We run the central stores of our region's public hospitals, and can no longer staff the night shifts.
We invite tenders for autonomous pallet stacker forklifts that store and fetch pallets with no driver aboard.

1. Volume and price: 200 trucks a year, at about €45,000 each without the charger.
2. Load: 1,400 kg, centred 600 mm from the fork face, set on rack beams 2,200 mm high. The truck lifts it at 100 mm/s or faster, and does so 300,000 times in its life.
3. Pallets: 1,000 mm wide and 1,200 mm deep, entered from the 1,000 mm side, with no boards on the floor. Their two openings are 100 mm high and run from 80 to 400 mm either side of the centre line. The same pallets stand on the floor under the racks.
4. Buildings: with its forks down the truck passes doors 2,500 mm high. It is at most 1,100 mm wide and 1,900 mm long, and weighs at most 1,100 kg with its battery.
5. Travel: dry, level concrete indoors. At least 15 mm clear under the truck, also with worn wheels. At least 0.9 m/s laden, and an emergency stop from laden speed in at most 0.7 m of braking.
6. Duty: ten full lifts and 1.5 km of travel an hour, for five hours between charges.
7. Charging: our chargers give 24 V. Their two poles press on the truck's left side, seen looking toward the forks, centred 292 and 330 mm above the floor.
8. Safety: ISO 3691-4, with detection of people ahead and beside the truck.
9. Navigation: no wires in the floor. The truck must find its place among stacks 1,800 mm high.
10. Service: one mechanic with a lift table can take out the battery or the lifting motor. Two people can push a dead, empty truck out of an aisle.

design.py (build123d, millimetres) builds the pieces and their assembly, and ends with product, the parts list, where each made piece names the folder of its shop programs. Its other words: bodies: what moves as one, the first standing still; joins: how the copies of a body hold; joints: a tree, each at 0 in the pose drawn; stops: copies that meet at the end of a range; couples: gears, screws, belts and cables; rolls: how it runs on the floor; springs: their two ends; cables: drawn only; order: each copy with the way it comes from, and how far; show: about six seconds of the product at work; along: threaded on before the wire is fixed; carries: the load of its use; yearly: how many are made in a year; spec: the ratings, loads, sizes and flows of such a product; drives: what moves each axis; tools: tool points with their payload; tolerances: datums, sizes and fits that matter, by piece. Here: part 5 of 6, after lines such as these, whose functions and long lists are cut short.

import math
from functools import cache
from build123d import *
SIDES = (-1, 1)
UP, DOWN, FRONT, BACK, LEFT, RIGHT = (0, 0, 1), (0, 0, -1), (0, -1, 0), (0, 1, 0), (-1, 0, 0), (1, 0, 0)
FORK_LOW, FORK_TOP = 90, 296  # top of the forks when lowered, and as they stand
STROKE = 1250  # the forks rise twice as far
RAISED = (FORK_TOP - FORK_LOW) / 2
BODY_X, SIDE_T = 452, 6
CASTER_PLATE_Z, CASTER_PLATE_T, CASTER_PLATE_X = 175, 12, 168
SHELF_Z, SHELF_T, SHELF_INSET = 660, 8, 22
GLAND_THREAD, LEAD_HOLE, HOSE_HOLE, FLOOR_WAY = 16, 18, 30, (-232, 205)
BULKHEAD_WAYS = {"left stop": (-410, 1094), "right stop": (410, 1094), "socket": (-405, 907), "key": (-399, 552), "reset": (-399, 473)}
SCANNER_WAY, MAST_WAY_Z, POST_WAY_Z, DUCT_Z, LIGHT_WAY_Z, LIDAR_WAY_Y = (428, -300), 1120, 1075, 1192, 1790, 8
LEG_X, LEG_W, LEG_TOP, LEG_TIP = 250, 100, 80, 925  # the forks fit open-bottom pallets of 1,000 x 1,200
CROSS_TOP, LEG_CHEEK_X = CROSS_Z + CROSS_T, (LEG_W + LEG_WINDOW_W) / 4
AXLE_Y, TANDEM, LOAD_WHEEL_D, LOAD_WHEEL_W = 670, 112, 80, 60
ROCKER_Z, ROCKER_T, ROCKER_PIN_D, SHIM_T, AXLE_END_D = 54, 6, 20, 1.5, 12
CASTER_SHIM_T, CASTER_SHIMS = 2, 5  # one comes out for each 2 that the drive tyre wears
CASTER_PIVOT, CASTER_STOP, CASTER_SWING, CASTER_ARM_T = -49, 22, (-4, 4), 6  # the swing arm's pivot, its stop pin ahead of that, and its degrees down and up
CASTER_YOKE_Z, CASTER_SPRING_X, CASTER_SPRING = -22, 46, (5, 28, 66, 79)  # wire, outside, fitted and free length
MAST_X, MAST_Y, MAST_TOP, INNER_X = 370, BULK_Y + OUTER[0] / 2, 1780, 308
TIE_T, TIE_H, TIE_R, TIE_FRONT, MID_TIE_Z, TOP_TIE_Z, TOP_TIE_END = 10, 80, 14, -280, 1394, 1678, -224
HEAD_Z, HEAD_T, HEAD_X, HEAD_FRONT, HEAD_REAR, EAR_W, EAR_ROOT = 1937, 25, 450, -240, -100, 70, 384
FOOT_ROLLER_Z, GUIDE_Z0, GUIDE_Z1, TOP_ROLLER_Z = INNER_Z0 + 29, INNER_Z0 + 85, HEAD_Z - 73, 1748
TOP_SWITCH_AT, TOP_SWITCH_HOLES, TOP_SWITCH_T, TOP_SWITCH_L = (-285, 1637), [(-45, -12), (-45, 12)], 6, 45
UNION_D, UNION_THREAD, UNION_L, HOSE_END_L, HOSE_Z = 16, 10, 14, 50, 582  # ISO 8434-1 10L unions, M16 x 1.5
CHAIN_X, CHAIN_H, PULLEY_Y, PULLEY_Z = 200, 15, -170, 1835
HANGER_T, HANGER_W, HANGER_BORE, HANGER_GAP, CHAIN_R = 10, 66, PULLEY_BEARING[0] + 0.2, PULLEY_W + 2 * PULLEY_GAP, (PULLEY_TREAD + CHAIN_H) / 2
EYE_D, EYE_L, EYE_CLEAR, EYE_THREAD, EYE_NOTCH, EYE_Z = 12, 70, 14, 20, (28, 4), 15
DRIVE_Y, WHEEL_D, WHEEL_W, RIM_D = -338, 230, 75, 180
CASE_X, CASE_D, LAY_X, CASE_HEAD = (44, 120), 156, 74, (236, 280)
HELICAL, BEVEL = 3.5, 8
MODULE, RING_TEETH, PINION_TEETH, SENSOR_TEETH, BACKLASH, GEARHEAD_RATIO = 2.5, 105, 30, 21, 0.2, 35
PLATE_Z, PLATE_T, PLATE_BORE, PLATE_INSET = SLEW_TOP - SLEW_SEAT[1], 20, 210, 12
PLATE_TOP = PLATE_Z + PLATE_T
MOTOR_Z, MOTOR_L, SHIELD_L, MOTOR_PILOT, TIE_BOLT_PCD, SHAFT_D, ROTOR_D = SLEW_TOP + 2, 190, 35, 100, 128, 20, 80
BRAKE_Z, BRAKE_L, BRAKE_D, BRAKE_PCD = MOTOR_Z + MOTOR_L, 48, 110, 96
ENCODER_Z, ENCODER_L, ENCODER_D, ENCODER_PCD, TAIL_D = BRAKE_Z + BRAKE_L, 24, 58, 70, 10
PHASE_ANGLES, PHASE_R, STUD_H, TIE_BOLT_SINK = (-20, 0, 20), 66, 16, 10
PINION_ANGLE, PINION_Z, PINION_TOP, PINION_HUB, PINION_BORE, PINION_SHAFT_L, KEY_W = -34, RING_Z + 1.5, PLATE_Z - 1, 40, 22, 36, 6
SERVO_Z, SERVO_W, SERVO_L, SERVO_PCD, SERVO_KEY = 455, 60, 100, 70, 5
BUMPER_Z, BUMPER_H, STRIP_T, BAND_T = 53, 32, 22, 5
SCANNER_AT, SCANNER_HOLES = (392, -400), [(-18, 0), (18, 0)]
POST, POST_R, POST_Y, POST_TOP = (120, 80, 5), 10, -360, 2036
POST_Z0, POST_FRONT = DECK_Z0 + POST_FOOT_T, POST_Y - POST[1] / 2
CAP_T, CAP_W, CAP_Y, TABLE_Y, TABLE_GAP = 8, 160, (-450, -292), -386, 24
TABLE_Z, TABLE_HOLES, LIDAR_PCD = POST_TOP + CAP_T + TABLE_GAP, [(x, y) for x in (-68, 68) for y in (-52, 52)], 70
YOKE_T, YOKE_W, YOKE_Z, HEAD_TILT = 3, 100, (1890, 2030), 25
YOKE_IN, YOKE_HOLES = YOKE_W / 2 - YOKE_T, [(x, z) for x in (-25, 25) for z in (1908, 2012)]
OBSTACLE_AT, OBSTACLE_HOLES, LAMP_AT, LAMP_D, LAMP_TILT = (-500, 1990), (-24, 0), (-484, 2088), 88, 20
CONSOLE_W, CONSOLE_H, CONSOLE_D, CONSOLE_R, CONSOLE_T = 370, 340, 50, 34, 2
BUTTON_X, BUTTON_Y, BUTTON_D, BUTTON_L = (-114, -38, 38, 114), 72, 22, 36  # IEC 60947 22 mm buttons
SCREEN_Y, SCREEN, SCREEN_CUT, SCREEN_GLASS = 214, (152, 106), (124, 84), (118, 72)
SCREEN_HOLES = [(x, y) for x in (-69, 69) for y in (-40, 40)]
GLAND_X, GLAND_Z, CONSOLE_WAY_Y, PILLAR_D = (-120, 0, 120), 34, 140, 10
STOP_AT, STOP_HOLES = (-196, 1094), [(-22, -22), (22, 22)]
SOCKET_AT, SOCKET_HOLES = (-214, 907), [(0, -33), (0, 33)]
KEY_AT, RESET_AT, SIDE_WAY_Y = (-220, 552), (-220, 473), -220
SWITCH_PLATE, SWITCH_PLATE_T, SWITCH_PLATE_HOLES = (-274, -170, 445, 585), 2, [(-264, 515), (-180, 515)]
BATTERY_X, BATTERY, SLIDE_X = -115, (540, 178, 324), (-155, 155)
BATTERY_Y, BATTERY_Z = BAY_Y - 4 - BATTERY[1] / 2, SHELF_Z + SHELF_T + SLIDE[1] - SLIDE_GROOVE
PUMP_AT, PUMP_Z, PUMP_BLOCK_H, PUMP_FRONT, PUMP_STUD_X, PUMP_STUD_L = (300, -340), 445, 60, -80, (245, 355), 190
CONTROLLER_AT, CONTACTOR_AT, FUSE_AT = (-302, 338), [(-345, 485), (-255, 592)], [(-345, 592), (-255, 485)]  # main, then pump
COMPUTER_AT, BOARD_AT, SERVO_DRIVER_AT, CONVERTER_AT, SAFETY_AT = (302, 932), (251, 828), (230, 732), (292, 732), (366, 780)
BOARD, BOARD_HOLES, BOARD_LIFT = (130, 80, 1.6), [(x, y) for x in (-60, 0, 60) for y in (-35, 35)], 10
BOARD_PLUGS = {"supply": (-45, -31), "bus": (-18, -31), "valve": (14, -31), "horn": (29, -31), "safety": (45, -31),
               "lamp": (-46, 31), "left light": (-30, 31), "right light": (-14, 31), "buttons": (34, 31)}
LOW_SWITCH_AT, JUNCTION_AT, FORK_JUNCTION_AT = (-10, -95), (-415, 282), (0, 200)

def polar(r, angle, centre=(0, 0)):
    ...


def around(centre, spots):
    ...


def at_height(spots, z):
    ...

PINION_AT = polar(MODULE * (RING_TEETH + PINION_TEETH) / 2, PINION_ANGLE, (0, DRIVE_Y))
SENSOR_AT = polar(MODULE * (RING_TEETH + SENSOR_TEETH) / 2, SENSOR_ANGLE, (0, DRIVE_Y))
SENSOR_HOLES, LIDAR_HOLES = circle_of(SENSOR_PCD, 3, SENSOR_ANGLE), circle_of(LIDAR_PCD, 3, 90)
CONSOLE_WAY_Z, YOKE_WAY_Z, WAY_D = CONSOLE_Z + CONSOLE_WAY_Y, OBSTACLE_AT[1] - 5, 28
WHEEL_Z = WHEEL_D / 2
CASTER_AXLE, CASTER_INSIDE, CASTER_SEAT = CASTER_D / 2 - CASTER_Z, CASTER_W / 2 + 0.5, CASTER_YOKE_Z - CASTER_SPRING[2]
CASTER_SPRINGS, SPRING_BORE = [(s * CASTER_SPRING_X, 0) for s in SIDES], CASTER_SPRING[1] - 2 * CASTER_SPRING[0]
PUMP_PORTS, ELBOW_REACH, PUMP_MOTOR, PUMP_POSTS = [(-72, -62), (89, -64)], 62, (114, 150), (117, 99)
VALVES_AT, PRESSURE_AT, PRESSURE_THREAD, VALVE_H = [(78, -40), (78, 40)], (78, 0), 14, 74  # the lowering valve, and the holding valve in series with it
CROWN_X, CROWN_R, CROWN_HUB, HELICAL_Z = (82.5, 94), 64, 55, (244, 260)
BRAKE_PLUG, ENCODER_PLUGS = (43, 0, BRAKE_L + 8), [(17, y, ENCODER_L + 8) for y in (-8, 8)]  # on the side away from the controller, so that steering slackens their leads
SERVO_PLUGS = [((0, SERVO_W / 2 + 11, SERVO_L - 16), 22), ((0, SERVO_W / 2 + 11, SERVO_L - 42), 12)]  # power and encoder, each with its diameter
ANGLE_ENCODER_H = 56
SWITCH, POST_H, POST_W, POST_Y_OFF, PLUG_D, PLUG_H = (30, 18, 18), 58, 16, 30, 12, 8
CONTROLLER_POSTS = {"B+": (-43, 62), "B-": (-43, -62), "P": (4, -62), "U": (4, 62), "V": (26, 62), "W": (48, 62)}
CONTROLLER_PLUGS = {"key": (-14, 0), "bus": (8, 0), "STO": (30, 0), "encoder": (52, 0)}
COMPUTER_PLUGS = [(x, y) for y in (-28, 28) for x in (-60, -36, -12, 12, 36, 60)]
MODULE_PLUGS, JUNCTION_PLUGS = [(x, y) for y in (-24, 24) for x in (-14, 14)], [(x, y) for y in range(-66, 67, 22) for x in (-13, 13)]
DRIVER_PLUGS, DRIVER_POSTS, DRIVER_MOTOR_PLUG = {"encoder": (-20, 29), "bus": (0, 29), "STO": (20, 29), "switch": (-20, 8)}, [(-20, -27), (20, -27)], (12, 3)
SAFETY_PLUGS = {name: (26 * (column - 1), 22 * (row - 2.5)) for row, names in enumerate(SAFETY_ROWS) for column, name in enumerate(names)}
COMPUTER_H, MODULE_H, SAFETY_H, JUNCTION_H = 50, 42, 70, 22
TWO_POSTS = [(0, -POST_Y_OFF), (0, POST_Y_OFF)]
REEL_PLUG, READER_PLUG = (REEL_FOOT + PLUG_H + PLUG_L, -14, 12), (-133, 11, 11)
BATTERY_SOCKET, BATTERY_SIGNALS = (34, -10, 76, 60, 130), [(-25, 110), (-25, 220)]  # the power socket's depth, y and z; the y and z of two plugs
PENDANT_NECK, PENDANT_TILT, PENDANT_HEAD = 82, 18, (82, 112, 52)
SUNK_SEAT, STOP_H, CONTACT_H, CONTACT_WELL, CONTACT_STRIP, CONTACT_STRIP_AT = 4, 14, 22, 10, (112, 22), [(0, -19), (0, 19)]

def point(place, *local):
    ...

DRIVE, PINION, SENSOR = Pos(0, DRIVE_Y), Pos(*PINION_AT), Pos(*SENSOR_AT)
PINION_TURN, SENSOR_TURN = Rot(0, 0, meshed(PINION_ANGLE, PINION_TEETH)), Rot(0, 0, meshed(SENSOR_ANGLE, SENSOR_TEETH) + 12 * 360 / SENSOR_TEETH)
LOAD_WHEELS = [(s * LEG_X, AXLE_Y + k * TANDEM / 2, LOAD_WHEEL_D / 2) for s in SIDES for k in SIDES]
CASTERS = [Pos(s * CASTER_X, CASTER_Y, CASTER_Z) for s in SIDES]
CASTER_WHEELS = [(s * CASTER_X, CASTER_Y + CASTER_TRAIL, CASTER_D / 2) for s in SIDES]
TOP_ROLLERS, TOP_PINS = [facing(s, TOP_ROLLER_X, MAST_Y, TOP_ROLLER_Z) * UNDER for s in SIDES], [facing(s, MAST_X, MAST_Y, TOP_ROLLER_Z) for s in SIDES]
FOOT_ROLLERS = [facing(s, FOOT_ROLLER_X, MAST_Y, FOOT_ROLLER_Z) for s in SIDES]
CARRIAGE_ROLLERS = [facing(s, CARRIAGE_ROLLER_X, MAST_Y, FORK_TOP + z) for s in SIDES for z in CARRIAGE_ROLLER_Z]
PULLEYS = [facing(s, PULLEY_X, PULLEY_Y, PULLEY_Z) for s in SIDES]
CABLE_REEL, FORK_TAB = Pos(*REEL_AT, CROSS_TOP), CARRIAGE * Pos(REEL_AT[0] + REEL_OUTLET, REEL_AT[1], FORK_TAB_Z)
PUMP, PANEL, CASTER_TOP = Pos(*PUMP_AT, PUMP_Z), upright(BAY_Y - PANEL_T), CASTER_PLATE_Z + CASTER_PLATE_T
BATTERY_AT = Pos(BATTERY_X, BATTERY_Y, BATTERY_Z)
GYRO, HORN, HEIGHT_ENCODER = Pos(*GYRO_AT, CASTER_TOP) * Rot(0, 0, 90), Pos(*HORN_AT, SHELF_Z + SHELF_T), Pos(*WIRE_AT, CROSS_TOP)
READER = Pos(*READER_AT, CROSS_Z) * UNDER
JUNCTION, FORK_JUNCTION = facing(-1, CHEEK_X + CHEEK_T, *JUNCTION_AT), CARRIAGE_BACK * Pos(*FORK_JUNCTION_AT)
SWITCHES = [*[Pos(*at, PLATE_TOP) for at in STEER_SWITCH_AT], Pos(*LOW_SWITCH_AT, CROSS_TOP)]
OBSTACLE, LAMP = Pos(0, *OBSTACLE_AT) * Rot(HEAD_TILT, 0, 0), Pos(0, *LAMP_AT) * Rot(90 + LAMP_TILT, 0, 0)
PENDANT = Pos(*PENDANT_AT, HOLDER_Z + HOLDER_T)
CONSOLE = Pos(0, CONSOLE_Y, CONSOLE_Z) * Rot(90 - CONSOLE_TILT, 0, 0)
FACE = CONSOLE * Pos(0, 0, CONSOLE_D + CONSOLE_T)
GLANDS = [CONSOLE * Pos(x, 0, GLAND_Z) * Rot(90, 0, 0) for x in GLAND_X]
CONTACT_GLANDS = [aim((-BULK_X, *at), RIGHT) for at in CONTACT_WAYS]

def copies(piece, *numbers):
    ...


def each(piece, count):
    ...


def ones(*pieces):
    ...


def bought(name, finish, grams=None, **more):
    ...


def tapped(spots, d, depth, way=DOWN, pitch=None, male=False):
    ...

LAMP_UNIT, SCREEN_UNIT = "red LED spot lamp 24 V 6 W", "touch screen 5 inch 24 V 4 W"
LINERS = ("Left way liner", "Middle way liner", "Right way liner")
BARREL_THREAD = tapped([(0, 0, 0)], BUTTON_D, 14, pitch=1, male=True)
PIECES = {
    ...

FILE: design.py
    "Green button": bought("lit push button switch 22 mm 24 V, green", "#30d070 plastic", 40, threads=BARREL_THREAD),
    "Stop button": bought("emergency stop switch 22 mm 24 V, 2 NC", "#e03038 plastic", 60, threads=BARREL_THREAD),
    "Key switch": bought("key switch 22 mm 24 V", "chrome", 70, threads=BARREL_THREAD),
    "Lidar": bought("reflector laser scanner 24 V 10 W, 360 degrees", "#45454f plastic", 900, threads=tapped(at_height(LIDAR_HOLES, 0), 5, 12, UP)),
    "Obstacle scanner": bought("obstacle laser scanner 24 V 4 W", "#33303a plastic", 700, threads=[t for s in SIDES for t in tapped([(s * YOKE_IN, -a, 0) for a in OBSTACLE_HOLES], 5, 12, (-s, 0, 0))]),
    "Spot lamp": bought(LAMP_UNIT, "#8a1c24 paint", 400, threads=[t for s in SIDES for t in tapped([(s * YOKE_IN, 0, 0)], 5, 12, (-s, 0, 0))]),
    "Lamp lens": bought(LAMP_UNIT, "#ff3838 plastic", 40), "Light bar": bought("LED status bar 24 V 3 W", "#86d8a0 plastic", 110),
    "Pendant": bought("hand pendant 24 V, CANopen, with two-channel enabling switch", "#f5a020 plastic", 450),
    "Screen": bought(SCREEN_UNIT, "#33353c plastic", 260, threads=tapped(at_height(SCREEN_HOLES, 0), 3, 6, UP)), "Screen glass": bought(SCREEN_UNIT, "#a8b4d8 plastic", 30),
}

SIDE_NAMES = ("left", "right")
LOAD_WHEEL_NAMES = [f"{side} {end} load wheel" for side in SIDE_NAMES for end in ("near", "far")]
ROLLER_NAMES = [*[f"{side} top roller" for side in SIDE_NAMES], *[f"{side} {end} carriage roller" for side in SIDE_NAMES for end in ("lower", "upper")]]
GEARBOX_PARTS = [*ones("Gearbox", "Gearbox output", "Lay shaft", "Gearbox input", "Output seal"), *each("Output bearing", 2)]
MOTOR_PARTS = [*ones("Motor flange", "Motor stator", "Motor tail", "Motor rotor"), *each("Motor bearing", 2)]

BODIES = {
    "chassis": ones("Bulkhead"),
    "steering": [*ones("Gearbox", "Output seal", "Steering ring", "Slewing inner ring", "Steer dog", "Motor flange", "Motor stator", "Motor tail", "Brake", "Motor encoder"),
                 *each("Output bearing", 2), *each("Motor bearing", 2), *each("Ring screw", 6), *each("Motor bolt", 4), *each("Brake screw", 3), *each("Encoder screw", 2)],
    "drive wheel": [*ones("Gearbox output", "Wheel rim", "Wheel tyre"), *each("Wheel screw", 5)],
    "lay shaft": ones("Lay shaft"),
    "traction rotor": ones("Gearbox input", "Motor rotor", "Brake disc"),
    "steering pinion": ones("Gearhead output", "Steering pinion", "Pinion washer", "Pinion screw"),
    "steering rotor": ones("Gearhead input", "Servo rotor"),
    "sensor gear": ones("Angle shaft", "Sensor gear", "Gear pin"),
    "inner mast": [*ones("Head plate", "Head beam", "Foot tie", "Top flag", "Low flag"), *copies("Cylinder screw", 3, 4), *copies("Dowel", 3, 4, 5, 6),
                   *[c for piece in ("Foot screw", "Pulley hanger", "Pulley spacer", "Pulley shim", "Pulley pin screw") for c in each(piece, 4)],
                   *[c for piece in ("Roller shim", "Thrust pad", "Pad screw") for c in copies(piece, 7, 8)],
                   *[c for piece in ("Inner upright", "Guide channel", "Foot stub", "Foot roller hub", "Cylinder rod", "Pulley bearing inner ring", "Pulley pin",
                                     "Chain keeper", "Keeper screw") for c in each(piece, 2)]],
    "carriage": [*ones("Carriage plate", "Fork lead tab", "Wire tab", "Fork junction box"), "Gland-5", *each("Fork", 2), *each("Fork tip", 2),
                 *each("Fork rib", 2), *each("Mirrored fork rib", 2), *each("Roller bracket", 2),
                 *each("Carriage stub", 4), *[c for piece in ("Roller hub", "Roller shim", "Thrust pad", "Pad screw") for c in copies(piece, 3, 4, 5, 6)],
                 *each("Chain lug", 2), *each("Photo eye", 3), *each("Sensor nut", 3), *copies("Sensor screw", 7, 8),
                 *[c for piece in ("Chain anchor", "Anchor nut", "Split ring") for c in copies(piece, 3, 4)], *copies("Anchor lock nut", 3, 4, 7, 8)],
    **{name: copies("Roller", k) for k, name in enumerate(ROLLER_NAMES, 1)},
    **{name: [f"Load wheel-{k}", *copies("Wheel bearing outer ring", 2 * k - 1, 2 * k)] for k, name in enumerate(LOAD_WHEEL_NAMES, 1)},
}
JOINTS, COUPLES, SPRINGS = [], [], []
END_STOPS = [{"joint": "lift", "at": at, "between": ["Cylinder rod-1", "Cylinder barrel-1"]} for at in (-RAISED, STROKE - RAISED)]


def hinge(name, on, at, axis, moves=None, **more):
    JOINTS.append({"name": name, "type": "hinge", "on": on, "moves": moves or name, "at": list(at), "axis": list(axis), **more})


def slide(name, on, moves):
    JOINTS.append({"name": name, "type": "slide", "on": on, "moves": moves, "at": [0, MAST_Y, FORK_TOP], "axis": list(UP), "range": [-RAISED, STROKE - RAISED]})


def follows(joint, drive, ratio, follower, driver, **more):
    COUPLES.append({"follows": joint, "drive": drive, "ratio": ratio, "between": [follower, driver], **more})


hinge("steer", "chassis", (0, DRIVE_Y, PLATE_Z), UP, "steering", range=[-90, 90])
hinge("drive wheel", "steering", (0, DRIVE_Y, WHEEL_Z), RIGHT)
hinge("lay shaft", "steering", (LAY_X, DRIVE_Y, HELICAL_Z[0]), UP)
hinge("traction rotor", "steering", (0, DRIVE_Y, MOTOR_Z), UP)
hinge("steering pinion", "chassis", (*PINION_AT, PLATE_Z), UP)
hinge("steering rotor", "chassis", (*PINION_AT, SERVO_Z), UP)
hinge("sensor gear", "chassis", (*SENSOR_AT, PLATE_Z), UP)
slide("lift", "chassis", "inner mast")
slide("carriage", "inner mast", "carriage")
follows("lay shaft", "drive wheel", BEVEL, "Lay shaft-1", "Gearbox output-1", unit=True)
follows("traction rotor", "lay shaft", -HELICAL, "Gearbox input-1", "Lay shaft-1", unit=True)

follows("steering pinion", "steer", -RING_TEETH / PINION_TEETH, "Steering pinion-1", "Steering ring-1")
follows("steering rotor", "steering pinion", GEARHEAD_RATIO, "Gearhead input-1", "Gearhead output-1", unit=True)
follows("sensor gear", "steer", -RING_TEETH / SENSOR_TEETH, "Sensor gear-1", "Steering ring-1")
COUPLES.append({"follows": "carriage", "drive": "lift", "ratio": 1, "cable": True})
for name, place in zip(ROLLER_NAMES, TOP_ROLLERS + CARRIAGE_ROLLERS):
    hinge(name, "chassis" if "top" in name else "carriage", place.position, RIGHT)
for k, (s, side) in enumerate(zip(SIDES, SIDE_NAMES), 1):
    BODIES[f"{side} foot roller"] = copies("Foot roller", k)
    BODIES[f"{side} pulley"] = [f"Pulley-{k}", f"Pulley bearing outer ring-{k}"]
    BODIES[f"{side} rocker"] = [f"Rocker hub-{k}", *[c for piece in ("Rocker plate", "Rocker bush", "Wheel axle") for c in copies(piece, 2 * k - 1, 2 * k)],
                                *[c for piece in ("Wheel bearing inner ring", "Shim ring") for c in copies(piece, *range(4 * k - 3, 4 * k + 1))]]
    BODIES[f"{side} caster"] = [f"Caster fork-{k}", *copies("Caster spring", 2 * k - 1, 2 * k)]
    BODIES[f"{side} caster arm"], BODIES[f"{side} caster wheel"] = copies("Caster arm", k), copies("Caster wheel", k)
    hinge(f"{side} foot roller", "inner mast", FOOT_ROLLERS[k - 1].position, RIGHT)
    hinge(f"{side} pulley", "inner mast", PULLEYS[k - 1].position, RIGHT)
    hinge(f"{side} rocker", "chassis", (s * LEG_X, AXLE_Y, ROCKER_Z), RIGHT, holds_by="load")  # it tilts as the floor is uneven
    hinge(f"{side} caster", "chassis", CASTERS[k - 1].position, UP)
    hinge(f"{side} caster arm", f"{side} caster", point(CASTERS[k - 1], 0, CASTER_PIVOT, CASTER_AXLE), RIGHT, range=list(CASTER_SWING), holds_by="load")  # the floor holds it up against its springs
    hinge(f"{side} caster wheel", f"{side} caster arm", CASTER_WHEELS[k - 1], RIGHT)
    END_STOPS += [{"joint": f"{side} caster arm", "at": at, "between": [f"Caster arm-{k}", f"Caster fork-{k}"]} for at in CASTER_SWING]
    SPRINGS += [{"copy": f"Caster spring-{n}", "from": [f"{side} caster", list(point(CASTERS[k - 1], *at, CASTER_YOKE_Z))],
                 "to": [f"{side} caster arm", list(point(CASTERS[k - 1], *at, CASTER_SEAT))]} for n, at in enumerate(CASTER_SPRINGS, 2 * k - 1)]
for name, at in zip(LOAD_WHEEL_NAMES, LOAD_WHEELS):
    hinge(name, f"{name.split()[0]} rocker", at, RIGHT)


def joined(how, first, *others):
    return [[first, other, how] for other in others]


FORK_RIBS = {1: ["Mirrored fork rib-1", "Fork rib-1"], 2: ["Fork rib-2", "Mirrored fork rib-2"]}  # of each fork, the inner one first

# Cut edges that a hand meets are broken 0.3 x 45 before welding, and small pieces are tumbled; neither is drawn
# All welds are MAG, made before painting. They are fillets, but for the far ends of the roller stubs, the seams of the inner H and the ribs' heels, which fill their bevels,
# and the forks' 6 mm plate, which is welded through to the carriage plate. The two mast frames are welded in jigs that gauge off their milled tracks.
# The ribs' heel bevels are welded through to fork and carriage plate, round the corner without a stop, before lugs and brackets go on.
# Each fork's seam to the carriage plate is capped by a fillet of 6 leg, whose toes are ground smooth.
# The outer uprights' feet have fillets of 8 throat, inside and out, but for the middle 60 of the web's inside, which stays bare: the foot roller comes down there.
# The legs' flares are dressed smooth and kept free of welds.
JOINS = [
    *joined("weld", "Bulkhead-1", *ones("Left side plate", "Right side plate", "Left leg", "Right leg", "Wheel well", "Shelf", "Divider", "Roof", "Deck ledge"),
            *each("Outer upright", 2), *each("Caster plate", 2), *each("Cheek", 2), *each("Drive ledge", 2), *each("Cylinder seat", 2)),
    *joined("weld", "Cross plate-1", *ones("Left leg", "Right leg", "Wheel well")), *joined("weld", "Foot tie-1", "Low flag-1"),
    *joined("weld", "Skirt-1", "Left side plate-1", "Right side plate-1", *each("Caster plate", 2)),
    *joined("weld", "Divider-1", "Shelf-1", "Roof-1"), *joined("weld", "Cable duct-1", "Mid tie-1", "Top tie-1"),
    *joined("weld", "Head beam-1", "Head plate-1"), *joined("weld", "Carriage plate-1", "Wire tab-1", "Fork lead tab-1"),
    *joined("weld", "Inner upright-1", "Top flag-1"), *joined("weld", "Bumper wing-1", "Bumper wing-2"), *joined("weld", "Pendant holder-1", "Holder sleeve-1"),
    *joined("weld", "Post-1", "Post foot-1", "Post cap-1"), *joined("weld", "Yoke back-1", *each("Yoke cheek", 2)),
    *joined("weld", "Console back-1", "Console wall-1", *each("Console pillar", 4), *each("Console ear", 2)),
    *joined("glue", "Bumper strip-1", "Bumper band-1"), *joined("rests", "Pendant-1", "Pendant holder-1"),
    *joined("glue", "Shelf-1", *ones(*LINERS)), *joined("press", "Gear pin-1", "Angle shaft-1", "Sensor gear-1"),
    *[[insert, "Cover-1", "stake"] for insert in each("Cover insert", 6)], *joined("press", "Slewing outer ring-1", *each("Dowel", 2)),
    *joined("press", "Bulkhead-1", *each("Lead grommet", 5), *each("Hose grommet", 3)), *joined("press", "Post-1", *each("Post grommet", 3)),
    *[[f"Gland-{k}", f"Gland plug-{k}", "press"] for k in (1, 2)],
    *joined("press", "Console back-1", "Console grommet-1"), *[[f"Caster plate-{k}", f"Lead grommet-{k + 5}", "press"] for k in (1, 2)],
    *[[f"Split ring-{k}", f"Chain anchor-{k}", "linked"] for k in range(1, 5)],
    *[[f"Wheel bearing {ring_of}-{k}", f"{seat}-{(k + 1) // 2}", "press"] for k in range(1, 9) for ring_of, seat in (("inner ring", "Wheel axle"), ("outer ring", "Load wheel"))],
]
for k, leg in enumerate(ones("Left leg", "Right leg"), 1):
    pair = (2 * k - 1, 2 * k)
    JOINS += [
        *joined("weld", f"Caster plate-{k}", f"Cheek-{k}", f"Caster guard-{k}", f"Slot end-{k}", f"Bumper post-{k}"), *joined("weld", f"Cheek-{k}", f"Drive ledge-{k}", "Shelf-1"),
        *joined("weld", f"Outer upright-{k}", leg, "Mid tie-1", "Top tie-1", f"Cylinder seat-{k}"),
        *joined("weld", "Mid tie-1", f"Anchor lug-{k}", f"Anchor gusset-{k}"), *joined("weld", f"Anchor lug-{k}", f"Anchor gusset-{k}"),
        *joined("weld", f"Anchor block-{k}", "Mid tie-1", f"Anchor gusset-{k}", f"Outer upright-{k}"),
        *joined("weld", f"Inner upright-{k}", f"Guide channel-{k}", f"Foot stub-{k}", "Head plate-1", "Head beam-1"), *joined("weld", "Head plate-1", *copies("Pulley hanger", *pair)),
        *joined("weld", f"Fork-{k}", f"Fork tip-{k}", *FORK_RIBS[k]), *joined("weld", f"Chain lug-{k}", FORK_RIBS[k][0], f"Roller bracket-{k}"),
        *joined("weld", f"Roller bracket-{k}", *copies("Carriage stub", *pair)),
        *joined("weld", "Carriage plate-1", f"Fork-{k}", *FORK_RIBS[k], f"Roller bracket-{k}", f"Chain lug-{k}"),
        *joined("weld", "Bumper band-1", f"Bumper wing-{k}"),
        *joined("press", f"Rocker hub-{k}", *copies("Rocker plate", *pair), *copies("Rocker bush", *pair)), *joined("press", f"Inner upright-{k}", *copies("Dowel", 2 * k + 1, 2 * k + 2)),
        *joined("press", f"Pulley-{k}", f"Pulley bearing outer ring-{k}"),
        *[join for plate in copies("Rocker plate", *pair) for join in joined("press", plate, *copies("Wheel axle", *pair))],
    ]


def put(names, way=None, travel=150):
    names = [names] if isinstance(names, str) else list(names)
    return {"put": names, **({"from": list(way), "travel": travel} if way else {})}


def along(names, *moves):
    return {"put": list(names), "path": [list(move) for move in moves]}


def group(name, *steps_of):
    return {"group": name, "steps": list(steps_of)}


def on_both(steps_of):
    """The steps for the left side, then for the right: each takes the copy's number and the ways out and in."""
    return [step for k, s in enumerate(SIDES, 1) for step in steps_of(k, (s, 0, 0), (-s, 0, 0))]


def load_wheel(k):
    bearing = lambda n: [f"Wheel bearing inner ring-{n}", f"Wheel bearing outer ring-{n}"]
    return group(f"load wheel {k}", put(f"Load wheel-{k}"), put(bearing(2 * k - 1), LEFT, 40), put(f"Wheel axle-{k}", RIGHT, 100), put(bearing(2 * k), RIGHT, 40),
                 put(f"Shim ring-{2 * k - 1}", LEFT, 20), put(f"Shim ring-{2 * k}", RIGHT, 20))


def anchors(*numbers):
    return [*[group(f"anchor {k}", put(f"Chain anchor-{k}"), put(f"Anchor lock nut-{k}", DOWN, 90)) for k in numbers], *[put(f"@anchor {k}", UP, 90) for k in numbers],
            put(copies("Anchor nut", *numbers), DOWN, 55), put(copies("Anchor lock nut", *[k + 4 for k in numbers]), DOWN, 35),
            {"put": copies("Split ring", *numbers), "in_place": "opened"}]


def roller(n, rings, way):
    """On its stub: the shim, the bearing, and the thrust pad with its screw."""
    return [put(names, way, 50) for names in (f"Roller shim-{n}", rings, f"Thrust pad-{n}", f"Pad screw-{n}")]


OFF_FACE = tuple((FACE * Pos(0, 0, 1)).position - FACE.position)
BEHIND_FACE, UNDER_CONSOLE = tuple(-v for v in OFF_FACE), tuple((GLANDS[1] * Pos(0, 0, 1)).position - GLANDS[1].position)
INTO_CONSOLE = tuple(-v for v in UNDER_CONSOLE)

ORDER = [
    # The chassis, welded and painted
    *on_both(lambda k, outward, inward: [group(
        f"caster plate {k}", put(f"Caster plate-{k}"), put(f"Bumper post-{k}", DOWN), put(f"Caster guard-{k}", DOWN), put(f"Slot end-{k}", DOWN))]),
    group("mid tie", put("Mid tie-1"), put(each("Anchor lug", 2), BACK, 250), put(each("Anchor gusset", 2), BACK, 250), put(each("Anchor block", 2), UP)),
    put("Bulkhead-1"), put(ones("Left leg", "Right leg"), BACK, 200), put(each("Outer upright", 2), BACK, 200),
    put("Wheel well-1", BACK, 200), put("Cross plate-1", DOWN),
    put(each("Cheek", 2), FRONT, 300), put(each("Drive ledge", 2), FRONT, 300), put(["@caster plate 1", "@caster plate 2"], FRONT, 300), put("Shelf-1", FRONT, 300),
    put("Divider-1", FRONT, 300), put("Roof-1", FRONT, 300), put("Deck ledge-1", UP), put(each("Cylinder seat", 2), BACK, 200),
    put("Left side plate-1", LEFT), put("Right side plate-1", RIGHT), put("Skirt-1", FRONT, 300),
    put("@mid tie", FRONT, 250), put("Top tie-1", FRONT), put("Cable duct-1", BACK, 200),
    put([*each("Lead grommet", 5), *each("Hose grommet", 3)], BACK, 150), put(copies("Lead grommet", 6, 7), UP, 90), put("Gland-4", FRONT, 300),
    put(copies("Gland", 6, 7), RIGHT, 40), put(ones(*LINERS[::2]), UP, 40), put(ones(LINERS[1]), FRONT, 200),
    # The inner mast and the carriage, welded and painted, then put together
    *on_both(lambda k, outward, inward: [
        group(f"fork {k}", put(f"Fork-{k}"), put(f"Fork tip-{k}", BACK), put(FORK_RIBS[k], FRONT, 1200)),
        group(f"bracket {k}", put(f"Roller bracket-{k}"), put(copies("Carriage stub", 2 * k - 1, 2 * k), outward, 50)),
        group(f"upright {k}", put(f"Inner upright-{k}"), put(f"Guide channel-{k}", outward), put(f"Foot stub-{k}", outward, 50)),
        group(f"pulley {k}", put(f"Pulley-{k}"), put([f"Pulley bearing inner ring-{k}", f"Pulley bearing outer ring-{k}"], outward, 50),
              put(f"Pulley spacer-{2 * k - 1}", inward, 40), put(f"Pulley spacer-{2 * k}", outward, 40),
              put(f"Pulley shim-{2 * k - 1}", inward, 40), put(f"Pulley shim-{2 * k}", outward, 40))]),
    group("foot tie", put("Foot tie-1"), put("Low flag-1", BACK, 50)),
    group("carriage", put("Carriage plate-1"), put(["@fork 1", "@fork 2"], DOWN, 400), put(each("Chain lug", 2), FRONT), put(ones("Wire tab", "Fork lead tab"), FRONT),
          put(["@bracket 1", "@bracket 2"], FRONT), put("Gland-5", UP, 60),
          *on_both(lambda k, outward, inward: [step for n in (2 * k + 1, 2 * k + 2) for step in roller(n, [f"Roller hub-{n}", f"Roller-{n}"], outward)]),
          put(each("Photo eye", 3), FRONT, 70), put(each("Sensor nut", 3), FRONT, 60), put("Fork junction box-1", FRONT), put(copies("Sensor screw", 7, 8), FRONT, 40), *anchors(3, 4)),
    group("inner mast", put("Head plate-1"), put(each("Pulley hanger", 4), DOWN), put(["@upright 1", "@upright 2"], DOWN), put("Head beam-1", BACK), put("Top flag-1", FRONT),
          *on_both(lambda k, outward, inward: [
              *roller(k + 6, [f"Foot roller hub-{k}", f"Foot roller-{k}"], outward), put(f"Chain keeper-{k}", FRONT),
              put(f"@pulley {k}", FRONT), put(f"Pulley pin-{k}", inward, 100), put(copies("Pulley pin screw", 2 * k - 1, 2 * k), inward, 40),
              put(f"Keeper screw-{k}", inward, 40)]),
          put(copies("Dowel", 3, 4, 5, 6), DOWN, 50), put("@carriage", DOWN, 700), put("@foot tie", DOWN), put(each("Foot screw", 4), DOWN, 50)),
    # Wheels and floor sensors
    *[load_wheel(k) for k in range(1, 5)],
    *on_both(lambda k, outward, inward: [
        group(f"rocker {k}", put(f"Rocker plate-{2 * k - 1}"), put([f"@load wheel {2 * k - 1}", f"@load wheel {2 * k}", f"Rocker hub-{k}"], RIGHT, 50), put(f"Rocker plate-{2 * k}", RIGHT, 30),
              put(f"Rocker bush-{2 * k - 1}", LEFT, 30), put(f"Rocker bush-{2 * k}", RIGHT, 30)),
        put(f"@rocker {k}", UP), put(f"Rocker pin-{k}", outward), *[put(f"Caster shim-{k * CASTER_SHIMS - n}", DOWN, 200) for n in range(CASTER_SHIMS)],
        put([f"Caster top-{k}", f"Caster fork-{k}", f"Caster arm-{k}", *copies("Caster spring", 2 * k - 1, 2 * k), f"Caster wheel-{k}"], DOWN, 200)]),
    put(each("Rocker set screw", 4), DOWN, 25), put(each("Caster screw", 8), DOWN, 200), put(each("Corner scanner", 2), DOWN), put(each("Scanner screw", 4), UP, 90),
    put("Floor reader-1", DOWN), put(each("Reader screw", 2), DOWN, 50), put(["Height encoder-1", "Cable reel-1", "Proximity switch-3"], UP), put(each("Reel screw", 2), DOWN, 50),
    put([*copies("Sensor screw", 5, 6), *copies("Switch screw", 5, 6)], UP, 50),
    # The drive unit
    group("slewing bearing", put(ones("Slewing inner ring", "Slewing outer ring")), put(each("Dowel", 2), UP, 40)),
    group("drive unit", put(GEARBOX_PARTS), put(ones("Wheel rim", "Wheel tyre"), LEFT, 200), put(each("Wheel screw", 5), LEFT, 80), put("Steering ring-1", UP),
          put("@slewing bearing", UP), put(each("Ring screw", 6), UP), put("Steer dog-1", UP), put(MOTOR_PARTS, UP), put(each("Motor bolt", 4), UP, 300),
          put(ones("Brake", "Brake disc"), UP), put(each("Brake screw", 3), UP), put("Motor encoder-1", UP), put(each("Encoder screw", 2), UP, 50)),
    put("Drive plate-1", FRONT, 400), put(each("Drive plate screw", 6), UP, 60),
    put("@drive unit", DOWN, 650), put("Slewing screw-2", UP, 60), put(copies("Slewing screw", 1, 3, 4, 5, 6), UP, 70),
    put(each("Proximity switch", 2), UP, 60), put(each("Switch screw", 4), UP, 60),
    along(ones("Gearhead", "Gearhead output", "Gearhead input"), (0, 0, 80), (0, -200, 0)), put(each("Gearhead screw", 4), UP, 125),
    along(["Steering pinion-1"], (0, 0, -PINION_SHAFT_L - 2), (0, -200, 0)), put("Pinion washer-1", DOWN, 20), put("Pinion screw-1", DOWN, 40),
    along(ones("Servo", "Servo rotor"), (0, 0, 40), (0, -200, 0)), put(each("Servo screw", 4), UP, 125),
    along(ones("Angle encoder", "Angle shaft"), (0, 0, 80), (0, -200, 0)), put(each("Angle encoder screw", 3), DOWN, 80),
    put("Sensor gear-1", DOWN, 300), put("Gear pin-1", tuple((SENSOR_TURN * Pos(1, 0, 0)).position), 80),
    # Hydraulics, side fittings and mast. The power unit hangs on two studs, and comes out to the front with the mast down.
    group("power unit", put("Valve block-1"), put("Oil tank-1", DOWN, 220), put(each("Tank screw", 4), DOWN, 220), put("Pump motor-1", UP),
          put(each("Pump motor screw", 4), UP, 170), put(ones("Lowering valve", "Holding valve", "Pressure sensor"), UP, 90)),
    put(each("Pump stud", 2), FRONT), put("@power unit", FRONT, 300), put(each("Pump washer", 2), FRONT, 40), put(each("Pump nut", 2), FRONT, 40),
    along(["Hose elbow-1"], (0, 0, UNION_L), (0, -40, 0), (50, 0, 0), (0, -200, 0)), put("Hose end-3", DOWN, 40),
    group("switch plate", put("Switch plate-1"), put(["Key switch-1", "Reset button-1"], LEFT, 60), put(each("Button nut", 2), RIGHT, 60)),
    put("@switch plate", LEFT, 60), put(each("Switch plate screw", 2), LEFT, 40),
    put(["Stop box-1", "Stop knob-1"], LEFT, 40), put(["Stop box-2", "Stop knob-2"], RIGHT, 40), put("Charging socket-1", LEFT, 40),
    put(["Charging contact-1", *each("Contact strip", 2)], LEFT, 40), put(copies("Fitting screw", 1, 2, *range(5, 11)), LEFT, 50), put(copies("Fitting screw", 3, 4), RIGHT, 50),
    *anchors(1, 2), put("@inner mast", UP, 1800),
    *on_both(lambda k, outward, inward: [
        group(f"top roller {k}", put(f"Top roller pin-{k}"), *roller(k, [f"Roller hub-{k}", f"Roller-{k}"], inward)),
        along([f"@top roller {k}"], (0, 0, (GUIDE_Z1 + HEAD_Z) / 2 - TOP_ROLLER_Z), (0, 200, 0)), put(copies("Top pin screw", 2 * k - 1, 2 * k), outward, 50),
        along([f"Cylinder barrel-{k}", f"Cylinder rod-{k}"], tuple(4 * v for v in outward), (0, 250, 0)),
        put(f"Cylinder strap-{k}", outward), put(copies("Strap screw", *range(4 * k - 3, 4 * k + 1)), outward, 80)]),
    put(copies("Cylinder screw", 1, 2), DOWN, 70), put(copies("Cylinder screw", 3, 4), UP, 70), along(each("Hose end", 2), (0, -20, 0), (0, 0, 50), (0, -300, 0)),
    put("Top switch bracket-1", FRONT), put(each("Top switch screw", 2), FRONT, 40), put("Top switch-1", FRONT, 60), put("Sensor nut-4", FRONT, 60),
    # Electrics
    put("Gyroscope-1", UP, 90), put(each("Sensor screw", 2), UP, 90),
    group("power panel", put("Power panel-1"), put([*ones("Traction controller", "Main fuse", "Branch fuses"), *each("Contactor", 2)], FRONT), put(each("Unit screw", 12), FRONT, 90)),
    group("logic panel", put("Logic panel-1"), put([*ones("Computer", "Servo driver", "Converter", "Safety controller"), *each("Board spacer", 6)], FRONT),
          put(copies("Unit screw", *range(13, 23)), FRONT, 90), put("Interface board-1", FRONT), put(each("Board screw", 6), FRONT, 90)),
    along(["@power panel"], (0, -10, 0), (0, 0, 3), (0, -300, 0)), put("@logic panel", FRONT, 300), put(each("Panel screw", 8), FRONT, 60),
    along(["Junction box-1"], (-5, 0, 0), (0, 0, 50), (0, -200, 0)), along(each("Junction screw", 2), (-50, 0, 0), (0, 0, 50), (0, -200, 0)),
    put("Horn-1", FRONT), put(copies("Sensor screw", 3, 4), UP, 60), put(each("Battery slide", 2), FRONT, 300), put(each("Slide screw", 4), UP, 60),
    put("Battery-1", FRONT, 300), put(each("Battery screw", 2), UP, 30), along(["Battery stop screw-1"], (20, 0, 0), (0, -200, 0)),
    # Bumper, post and covers. The cover comes off by its six screws alone, the deck after the console.
    group("bumper", put("Bumper band-1"), put("Bumper wing-1", UP), put("Bumper wing-2", UP), put("Bumper strip-1", FRONT, 450)),
    put("@bumper", DOWN), put(each("Bumper screw", 6), DOWN, 50),
    group("lidar", put("Lidar table-1"), put("Lidar-1", UP), put(each("Lidar screw", 3), DOWN, 40)),
    group("post", put("Post-1"), put("Post foot-1", DOWN), put("Post cap-1", UP), put(each("Post grommet", 2), FRONT, 80), put("Post grommet-3", BACK, 40)),
    put("@post", FRONT, 300), put(each("Post screw", 4), UP, 50),
    put(each("Table spacer", 4), UP), put("@lidar", UP), put(each("Table screw", 4), UP, 200),
    group("yoke", put("Yoke back-1"), put(each("Yoke cheek", 2), FRONT)), put("@yoke", FRONT), put(each("Post fitting screw", 4), FRONT),
    put("Obstacle scanner-1", FRONT), put(ones("Spot lamp", "Lamp lens"), FRONT),
    *on_both(lambda k, outward, inward: [put(copies("Head screw", 3 * k - 2, 3 * k - 1, 3 * k), outward, 40), put(f"Light bar-{k}", outward), put(copies("Light screw", 2 * k - 1, 2 * k), outward, 40)]),
    put("Deck-1", FRONT, 300), put(each("Deck bush", 4), UP, 30), put(each("Deck screw", 4), UP, 40),
    group("console", put("Console back-1"), put(each("Console pillar", 4), OFF_FACE), put("Console wall-1", OFF_FACE), put(each("Console ear", 2), BEHIND_FACE),
          put("Console grommet-1", OFF_FACE), put(each("Gland", 3), UNDER_CONSOLE, 40), put(each("Gland nut", 3), INTO_CONSOLE, 30),
          put(each("Gland plug", 2), UNDER_CONSOLE, 30)),
    group("console face", put("Console face-1"), put(ones("Screen", "Screen glass"), OFF_FACE), put(each("Screen screw", 4), BEHIND_FACE, 50),
          put([*ones("Stop button", "Red button", "Green button"), "Key switch-2"], OFF_FACE), put(copies("Button nut", 3, 4, 5, 6), BEHIND_FACE, 60)),
    put("@console", FRONT, 200), put(copies("Post fitting screw", 7, 8), LEFT, 40), put(copies("Post fitting screw", 9, 10), RIGHT, 40),
    put("@console face", OFF_FACE), put(each("Face screw", 4), OFF_FACE, 40),
    group("pendant holder", put("Pendant holder-1"), put("Holder sleeve-1", DOWN)),
    put("@pendant holder", RIGHT), put(copies("Post fitting screw", 5, 6), RIGHT, 40), put("Pendant-1", UP, 90),
    group("cover", put("Cover-1"), put(copies("Cover insert", 1, 2, 3), LEFT, 30), put(copies("Cover insert", 4, 5, 6), RIGHT, 30)), put("@cover", FRONT, 300),
    put(copies("Cover screw", 1, 2, 3), LEFT, 40), put(copies("Cover screw", 4, 5, 6), RIGHT, 40),
]

CABLES = []


def cable(d, *way, finish="black rubber", bend=3.5):
    """Runs from corner to corner, and takes each with a radius of so many diameters. A body's name stands before the corners that it carries."""
    body, corners, through = "chassis", [], []
    for item in way:
        if isinstance(item, str):
            body = item
        else:
            corners.append((body, Vector(item)))
    ways = [(b[1] - a[1]).normalized() for a, b in zip(corners, corners[1:])]
    for (body, corner), a, b in zip(corners, [ways[0], *ways], [*ways, ways[-1]]):
        half, r = math.radians(a.get_angle(b)) / 2, bend * d
        marks = [(corner, a)] if half < 0.01 else [(corner - a * r * math.tan(half), a), (corner + b * r * math.tan(half), b)]
        if half > 0.4:
            marks.insert(1, (corner + (b - a).normalized() * r * (1 / math.cos(half) - 1), (a + b).normalized()))
        through += [[body, [round(v, 2) for v in point], [round(v, 4) for v in way_on]] for point, way_on in marks]
    CABLES.append({"d": d, "finish": finish, "through": through})


def plugs(at, spots, height):
    """The mouths of a unit's sockets, or the tips of its posts, on one of the panels."""
    return [point(PANEL, x, z, height + PLUG_H) for x, z in around(at, spots)]


def out(plug, y):
    """The corner that stands in front of a plug."""
    return plug[0], y, plug[2]


def off(p, x=0, y=0, z=0):
    return p[0] + x, p[1] + y, p[2] + z


def jumper(d, a, b, y):
    cable(d, a, out(a, y), out(b, y), b)


def crossing(k, x, plug, low=None):
    """The k-th lead of the loom that crosses in front of the drive unit, from x in the left bay (rising from low), and goes up through the shelf to a plug."""
    y, z, riser = CROSSING_Y + 8 * (k % 3), CROSSING_Z - 12 * (k // 3), RISER_X + 7 * (k // 3 - 1)
    return [*([(x, y, low)] if low else []), (x, y, z), (riser, y, z), (riser, y, plug[2]), out(plug, -372), plug]


def up_post(k, plug, z):
    """From a plug of the logic panel through the roof, and into the post from behind; up to that height as the loom's k-th lead."""
    dx, dz, y = LOOM * (k % 3 - 1), LOOM * (k // 3 - 1), -345 - 6 * k
    behind, entry = POST_Y + POST[1] / 2 + 28 - dx, POST_WAY_Z + dz
    return [plug, out(plug, y), (plug[0], y, entry), (POST[0] + dx, behind, entry), (dx, behind, entry), (dx, POST_Y + dz, entry), (dx, POST_Y + dz, z)]


def over_pulley(x):
    """From the chassis's side up, over a pulley, and down toward the carriage."""
    return [(x, PULLEY_Y + y, PULLEY_Z + z) for y, z in (polar(CHAIN_R / math.cos(math.pi / 8), angle) for angle in (157.5, 112.5, 67.5, 22.5))]


def to_junction(k, x):
    plug = point(JUNCTION, *JUNCTION_PLUGS[k], JUNCTION_H + PLUG_H)
    return [(x, *plug[1:]), plug]


# 35, 16 and 6 mm2; 4 x 4 mm2, screened; DN6 two-wire hose to EN 857 2SC; multi-core leads
HEAVY, PHASE, SUPPLY, SERVO_LEAD, HOSE, TRUNK, LEAD, THIN, RED, ORANGE = 10, 8, 6, 12, 13, 7, 5, 4, "#b02020 rubber", "#e07818 rubber"
HOSE_BEND = 76 / HOSE  # this hose bends to a radius of 75
CROSSING_Y, CROSSING_Z, RISER_X, HEAVY_Y, LOOM = -456, 634, 187, -426, 6  # the ways under the covers
TOP, SIDE = POST_H - POST_W / 2, POST_W / 2
POSTS, CONTROLLER = (dict(zip(spots, plugs(CONTROLLER_AT, spots.values(), TOP))) for spots in (CONTROLLER_POSTS, CONTROLLER_PLUGS))
MAIN_CONTACTOR, PUMP_CONTACTOR, MAIN_FUSE, PUMP_FUSE = (plugs(at, [*TWO_POSTS, (0, 0)], TOP) for at in (*CONTACTOR_AT, *FUSE_AT))  # lower post, upper post, middle
COMPUTER, CONVERTER = plugs(COMPUTER_AT, COMPUTER_PLUGS, COMPUTER_H), plugs(CONVERTER_AT, MODULE_PLUGS, MODULE_H)
SAFETY, DRIVER = dict(zip(SAFETY_PLUGS, plugs(SAFETY_AT, SAFETY_PLUGS.values(), SAFETY_H))), dict(zip(DRIVER_PLUGS, plugs(SERVO_DRIVER_AT, DRIVER_PLUGS.values(), MODULE_H)))
(DRIVER_PLUS, DRIVER_MINUS), (DRIVER_MOTOR,) = plugs(SERVO_DRIVER_AT, DRIVER_POSTS, POST_H), plugs(SERVO_DRIVER_AT, [DRIVER_MOTOR_PLUG], MODULE_H)
INTERFACE = dict(zip(BOARD_PLUGS, plugs(BOARD_AT, BOARD_PLUGS.values(), BOARD_LIFT + BOARD[2])))
OUTLET_X, OUTLET_Z = BATTERY_X - BATTERY[0] / 2 - 22, BATTERY_Z + BATTERY_SOCKET[3]

# Rails
#   Battery 24 V, 180 Ah: main fuse 250 A, main contactor, then the combined controller (250 A peak for traction), through a 40 A fuse the servo driver
#     (60 A peak), and through a 160 A fuse and its own contactor the pump motor (150 A), whose minus goes to the controller's chopper.
#     The key switch wakes the battery, whose key line feeds the controller's logic and precharges the link before the main contactor may close.
#     Contact plate and socket charge the battery through its charging relay, and are dead until a charger answers. No pole lies on the frame.
#   Logic 24 V, 10 A: from the battery's fused outlet through the converter to computer, safety controller and interface board, and on from these to all sensors.
# Drives
#   Traction motor: three phase leads, and an encoder and thermistor lead, from the combined controller. Its brake: a safe output of the safety controller.
#   Steering servo: a power lead on M23 plugs and an encoder lead from the servo driver. Lifting speed: the chopper. Lowering speed: the proportional valve,
#     from the interface board, in series with the holding valve, which only the safety controller opens. Horn, lamps and light bars: the interface board.
# Stops
#   The safety controller has a two-channel input for each stop button, each corner scanner, the top switch and the pendant's enabling switch, and an 8k2 input
#     for the bumper. Left scanner, bumper and reset button reach it on cores of their own in the trunk from the junction box.
#   It reads speed and direction from the motor encoder's second outlet, and steering angle and height from their safe encoders. By these it switches the scanners'
#     fields, which run along both flanks and take in what the load sweeps in a turn. It holds the wheel to 0.3 m/s when steered past 30 degrees, forks first, at the charger,
#     with the load raised and on the pendant. It compares the steering angle with the servo's own encoder, sent over the bus, and stops the truck if they differ by 3 degrees.
#   A warning field slows the truck. A protective field has it brake on the motor, watched, and start again when the field is clear.
#   A stop button, the bumper or a missed ramp takes the torque off both drives, opens brake coil and both valves' supplies, and drops both contactors,
#     whose mirror contacts it reads back before a reset. The top switch drops the pump contactor; low pressure, as when the forks rest, ends lowering.
# Sensors
#   Gyroscope, floor reader, height and angle encoders, left steering and low switches: junction box, CAN to the computer and on to the safety controller.
#   Right steering switch: servo driver. Lidar, obstacle scanner and screen: computer, through the post. Pendant: through console and post to the safety controller,
#     and by its bus to the computer: fork junction box, cable reel, junction box.

# Power, and the traction unit
for lower, upper in ((MAIN_CONTACTOR[1], MAIN_FUSE[0]), (POSTS["B+"], MAIN_CONTACTOR[0]), (PUMP_FUSE[1], PUMP_CONTACTOR[0])):
    cable(HEAVY, off(lower, z=SIDE), off(upper, z=-SIDE), finish=RED)
cable(HEAVY, off(MAIN_CONTACTOR[0], SIDE), off(PUMP_FUSE[0], -SIDE), finish=RED)
cable(HEAVY, (OUTLET_X, MAIN_FUSE[1][1], OUTLET_Z), (OUTLET_X, *MAIN_FUSE[1][1:]), off(MAIN_FUSE[1], -SIDE), finish=RED)
cable(HEAVY, (OUTLET_X, -336, OUTLET_Z), (OUTLET_X, -336, POSTS["B-"][2]), off(POSTS["B-"], -SIDE))
cable(LEAD, (-398, -348, OUTLET_Z), (-398, -348, CONTROLLER["key"][2]), out(CONTROLLER["key"], -348), CONTROLLER["key"])
PUMP_PLUS, PUMP_MINUS = (point(PUMP, -7, -PUMP_MOTOR[0] / 2 - 8, PUMP_BLOCK_H + z) for z in PUMP_POSTS)
cable(HEAVY, off(PUMP_CONTACTOR[1], y=-SIDE), out(PUMP_CONTACTOR[1], HEAVY_Y), (220, HEAVY_Y, PUMP_PLUS[2]), PUMP_PLUS, finish=RED)
cable(HEAVY, off(POSTS["P"], y=-SIDE), out(POSTS["P"], -375), (POSTS["P"][0], -375, PUMP_MINUS[2]), (-240, HEAVY_Y, PUMP_MINUS[2]), (220, HEAVY_Y, PUMP_MINUS[2]), PUMP_MINUS)
for gland, reach, x, finish in zip(CONTACT_GLANDS, (60, 76), (OUTLET_X - 6, OUTLET_X + 3), (RED, "black rubber")):
    cable(PHASE, point(gland, 0, 0, -SIDE_T - CONTACT_WELL), point(gland, 0, 0, reach), (x, -298, 430), (x, -298, OUTLET_Z), finish=finish)
cable(PHASE, (-BODY_X, SIDE_WAY_Y, SOCKET_AT[1]), (OUTLET_X + 2, SIDE_WAY_Y, SOCKET_AT[1]), (OUTLET_X + 2, -295, SOCKET_AT[1]), (OUTLET_X + 2, -295, BATTERY_Z + BATTERY_SOCKET[4]))
for name, angle, y in zip("UVW", PHASE_ANGLES, (-384, -372, -360)):
    stud = (*polar(PHASE_R, angle, (0, DRIVE_Y)), BRAKE_Z + STUD_H)
    cable(PHASE, off(POSTS[name], y=-SIDE), out(POSTS[name], y), (-165, y, POSTS[name][2]), (-165, y, SHELF_Z - 16), "steering", (*stud[:2], SHELF_Z - 16), stud, finish=ORANGE)
BRAKE_LEAD, SPEED_LEAD, ENCODER_LEAD = point(DRIVE * Pos(0, 0, BRAKE_Z), *BRAKE_PLUG), *(point(DRIVE * Pos(0, 0, ENCODER_Z), *at) for at in ENCODER_PLUGS)
cable(LEAD, "steering", BRAKE_LEAD, (*BRAKE_LEAD[:2], CROSSING_Z), "chassis", (-183, -338, CROSSING_Z), *crossing(0, -183, SAFETY["brake"]))
cable(LEAD, "steering", SPEED_LEAD, (*SPEED_LEAD[:2], CROSSING_Z), "chassis", (-176, -346, CROSSING_Z), *crossing(1, -176, SAFETY["encoder"]))
cable(LEAD, "steering", ENCODER_LEAD, (*ENCODER_LEAD[:2], 624), "chassis", (-180, -345, 624), (-180, -345, 424), (-242, -345, 424), out(CONTROLLER["encoder"], -345), CONTROLLER["encoder"])
cable(LEAD, CONTROLLER["bus"], out(CONTROLLER["bus"], -345), *to_junction(12, -310))
for d, start, k, x, plug, finish in (
        (SUPPLY, off(PUMP_FUSE[2], y=-SIDE), 2, -226, DRIVER_PLUS, RED), (SUPPLY, off(POSTS["B-"], y=-SIDE), 3, -290, DRIVER_MINUS, "black rubber"),
        (LEAD, MAIN_CONTACTOR[2], 4, -282, SAFETY["main contactor"], "black rubber"), (LEAD, PUMP_CONTACTOR[2], 5, -236, SAFETY["pump contactor"], "black rubber"),
        (LEAD, CONTROLLER["STO"], 8, -248, SAFETY["traction STO"], "black rubber")):
    cable(d, start, out(start, -356), *crossing(k, x, plug, 530), finish=finish)
cable(TRUNK, *to_junction(11, -272)[::-1], *crossing(6, -272, SAFETY["trunk"], 420))
cable(LEAD, *to_junction(13, -262)[::-1], *crossing(7, -262, COMPUTER[1], 420))

# Steering, low sensors and stops
SERVO_POWER, SERVO_SIGNAL = (point(PINION * Pos(0, 0, SERVO_Z), *at) for at, d in SERVO_PLUGS)
cable(SERVO_LEAD, SERVO_POWER, out(SERVO_POWER, -338), (RISER_X, -364, 640), (RISER_X, -364, 706), out(DRIVER_MOTOR, -364), DRIVER_MOTOR, finish=ORANGE, bend=3.2)
cable(LEAD, SERVO_SIGNAL, out(SERVO_SIGNAL, -330), (RISER_X, -345, 620), (RISER_X, -345, DRIVER["encoder"][2] - 30), out(DRIVER["encoder"], -345), DRIVER["encoder"])
RIGHT_SWITCH, LEFT_SWITCH = (point(place, s * SWITCH[0] / 2, 0, SWITCH[2] / 2) for place, s in zip(SWITCHES, (1, -1)))
cable(THIN, RIGHT_SWITCH, off(RIGHT_SWITCH, 16), (RISER_X, -334, 600), (RISER_X, -334, DRIVER["switch"][2] - 30), out(DRIVER["switch"], -334), DRIVER["switch"])
cable(THIN, LEFT_SWITCH, off(LEFT_SWITCH, -16), (-148, -400, 395), (-256, -402, 395), *to_junction(10, -256))
cable(LEAD, (*SENSOR_AT, PLATE_TOP + ANGLE_ENCODER_H), (*SENSOR_AT, 430), (-180, -420, 430), (-282, -420, 430), *to_junction(9, -282))
cable(LEAD, point(GYRO, 0, 0, 38), point(GYRO, 0, 0, 70), *to_junction(4, -300))
ON_CROSS, READER_LEAD, REEL_LEAD, WIRE_LEAD = CROSS_TOP + 3.5, point(READER, *READER_PLUG), point(CABLE_REEL, *REEL_PLUG), point(HEIGHT_ENCODER, -33, 18, 15)

for k, (d, way) in enumerate((
        (LEAD, [READER_LEAD, off(READER_LEAD, -38), (-156, -213, READER_LEAD[2]), (-156, -213, 110)]),
        (LEAD, [WIRE_LEAD, off(WIRE_LEAD, -39), (40, -100, ON_CROSS), (40, -173, ON_CROSS), (-168, -173, ON_CROSS), (-168, -218, ON_CROSS), (-168, -218, 130)]),
        (SUPPLY, [REEL_LEAD, off(REEL_LEAD, 22), (30, -110, ON_CROSS), (30, -165, ON_CROSS), (-178, -165, ON_CROSS), (-178, -223, ON_CROSS), (-178, -223, 130)]),
        (LEAD, [point(SWITCHES[2], -SWITCH[0] / 2, 0, 4), (-125, LOW_SWITCH_AT[1], ON_CROSS), (-125, -157, ON_CROSS), (-188, -157, ON_CROSS), (-188, -228, ON_CROSS), (-188, -228, 130)]))):
    x, z = polar(5, 135 + 90 * k, FLOOR_WAY)
    cable(d, *way, (x, way[-1][1], z), (x, -280, z), (-264 - 7 * k, -360, z), *to_junction(k, -264 - 7 * k))
for s, rest in zip(SIDES, ([(-SCANNER_WAY[0] + 3, SCANNER_WAY[1], 245), *to_junction(5, -310)], [(SCANNER_WAY[0] - 3, SCANNER_WAY[1], 590), (398, -378, 645), out(SAFETY["scanner"], -378), SAFETY["scanner"]])):
    plug = (s * SCANNER_AT[0], SCANNER_AT[1] + 38, CASTER_PLATE_Z - 14)
    cable(LEAD, plug, off(plug, y=18), (s * (SCANNER_WAY[0] - 3), SCANNER_WAY[1], plug[2] - 6), *rest)
BUMPER_WAY = [(-466, BUMPER_Z + BUMPER_H - 1), (-466, 98), (-370, 98), (-370, 140), (-SCANNER_WAY[0] - 4, 140), (-SCANNER_WAY[0] - 4, 254)]  # it crosses the scan plane in the mast's shadow
cable(THIN, *[(x, SCANNER_WAY[1], z) for x, z in BUMPER_WAY], *to_junction(6, -320))
for name, rest in (("key", [(-399, -278, KEY_AT[1]), (-399, -278, OUTLET_Z)]), ("reset", [(-399, -275, RESET_AT[1]), (-380, -370, 440), *to_junction(8, -330)])):
    x, z = BULKHEAD_WAYS[name]
    cable(THIN, (BUTTON_L - BODY_X - SWITCH_PLATE_T, SIDE_WAY_Y, z), (x, SIDE_WAY_Y, z), *rest)
for s, side, y in zip(SIDES, SIDE_NAMES, (-358, -366)):
    x, z, plug = s * BULKHEAD_WAYS["right stop"][0], STOP_AT[1], SAFETY[f"{side} stop"]
    cable(LEAD, (s * BODY_X, SIDE_WAY_Y, z), (x, SIDE_WAY_Y, z), (x, -272, z), *([(plug[0] - 20, -272, z)] if s < 0 else []), (plug[0], y, z), out(plug, y), plug)

# The logic panel, the power unit and the top switch
OUTLET, BMS = (point(BATTERY_AT, BATTERY[0] / 2 + PLUG_H, *spot) for spot in BATTERY_SIGNALS)
cable(TRUNK, OUTLET, off(OUTLET, 40), out(CONVERTER[2], OUTLET[1]), CONVERTER[2])
cable(LEAD, BMS, off(BMS, 30), out(COMPUTER[0], BMS[1]), COMPUTER[0])
for a, b, y in ((CONVERTER[3], COMPUTER[3], -340), (CONVERTER[1], SAFETY["supply"], -358), (CONVERTER[0], INTERFACE["supply"], -348), (COMPUTER[2], INTERFACE["bus"], -340),
                (COMPUTER[4], DRIVER["bus"], -348), (COMPUTER[5], SAFETY["computer"], -358), (SAFETY["board"], INTERFACE["safety"], -364), (SAFETY["steering STO"], DRIVER["STO"], -358)):
    jumper(LEAD, a, b, y)
for at, x, y, plug in ((VALVES_AT[0], 372, -385, INTERFACE["valve"]), (VALVES_AT[1], 386, -358, SAFETY["holding valve"]), (PRESSURE_AT, 378, -366, SAFETY["pressure"])):
    start = point(PUMP, *at, PUMP_BLOCK_H + VALVE_H)
    cable(LEAD, start, off(start, z=20), (x, y, 650), (x, y, 685), out(plug, y), plug)
HORN_PLUG, TOP_PLUG, BEHIND_TIE = point(HORN, 0, 28, 24), SAFETY["top switch"], (TIE_FRONT + TIE_T + 6, TOP_TIE_Z + TIE_H / 2)
cable(THIN, HORN_PLUG, out(HORN_PLUG, -380), out(INTERFACE["horn"], -356), INTERFACE["horn"])
cable(LEAD, TOP_PLUG, out(TOP_PLUG, -358), (TOP_PLUG[0] - 12, -358, MAST_WAY_Z - 10), (110, -304, MAST_WAY_Z), (0, -304, MAST_WAY_Z), (0, -214, MAST_WAY_Z), (0, -214, DUCT_Z + 20),
      (0, -262, DUCT_Z + 80), (0, -262, TOP_TIE_Z - 20), (0, -243, BEHIND_TIE[1]), (-60, -243, BEHIND_TIE[1]), (-120, *BEHIND_TIE), (TOP_SWITCH_AT[0], *BEHIND_TIE),
      (TOP_SWITCH_AT[0], BEHIND_TIE[0], TOP_SWITCH_AT[1] + EYE_D / 2))

# Post and console
cable(LEAD, *up_post(0, COMPUTER[6], POST_TOP - 120), (0, TABLE_Y + LIDAR_WAY_Y, POST_TOP - 30), (0, TABLE_Y + LIDAR_WAY_Y, TABLE_Z + CAP_T))
cable(LEAD, *up_post(1, COMPUTER[7], YOKE_WAY_Z), (0, POST_FRONT - 12, YOKE_WAY_Z), point(OBSTACLE, 0, 60, -16), point(OBSTACLE, 0, 46, -16))
cable(THIN, *up_post(2, INTERFACE["lamp"], YOKE_WAY_Z + 4), (6, POST_FRONT - 22, YOKE_WAY_Z + 4), (20, LAMP_AT[0] + 28, YOKE_Z[1] - 5), (20, LAMP_AT[0] + 6, LAMP_AT[1] - 11))
for k, s, side in zip((3, 5), SIDES, SIDE_NAMES):
    cable(THIN, *up_post(k, INTERFACE[f"{side} light"], LIGHT_WAY_Z), (s * POST[0] / 2, POST_Y, LIGHT_WAY_Z))
WIRING_Z, BUTTON_BACK = CONSOLE_D + CONSOLE_T - BUTTON_L + 10, (BUTTON_D - 3) / 2
cable(LEAD, *up_post(7, COMPUTER[8], CONSOLE_WAY_Z + 7), point(CONSOLE, 0, CONSOLE_WAY_Y + 7, WIRING_Z + 10), point(CONSOLE, 0, SCREEN_Y - SCREEN_CUT[1] / 2, WIRING_Z + 10))
for k, plug, x, at in ((6, SAFETY["console stop"], -7, BUTTON_X[0]), (8, INTERFACE["buttons"], 7, BUTTON_X[2])):
    cable(LEAD, *up_post(k, plug, CONSOLE_WAY_Z), *[point(CONSOLE, *p, WIRING_Z) for p in ((x, CONSOLE_WAY_Y), (at, BUTTON_Y + 40), (at, BUTTON_Y + BUTTON_BACK))])
for a, b in zip(BUTTON_X[1:], BUTTON_X[2:]):
    cable(THIN, point(CONSOLE, a + BUTTON_BACK, BUTTON_Y, WIRING_Z), point(CONSOLE, b - BUTTON_BACK, BUTTON_Y, WIRING_Z))
# The pendant's lead hangs behind the console, and lies in two loops over the deck; from its gland it runs on through console and post.
cable(TRUNK, point(PENDANT, 38, 0, PENDANT_NECK + PENDANT_HEAD[1] + 6), (150, -366, 1735), (228, -385, 1700), (180, -402, 1620), (170, -385, 1280), (205, -405, 1205), (200, -500, 1150),
      (276, -527, 1072), (228, -527, 1030), (160, -527, 1078), (66, -522, 1172), (108, -522, 1218), (190, -536, 1150), (262, -536, 1075), (212, -536, 1035), (GLAND_X[2], -522, 1104),
      point(GLANDS[2], 0, 0, 38), *[point(CONSOLE, *p, GLAND_Z) for p in ((GLAND_X[2], BUTTON_Y / 2), (0, BUTTON_Y / 2), (0, CONSOLE_WAY_Y))], *up_post(4, SAFETY["pendant"], CONSOLE_WAY_Z)[::-1])

# The carriage. The reel draws its lead in as the forks come down.
FORK_PLUGS = [point(FORK_JUNCTION, *at, JUNCTION_H + PLUG_H) for at in MODULE_PLUGS]
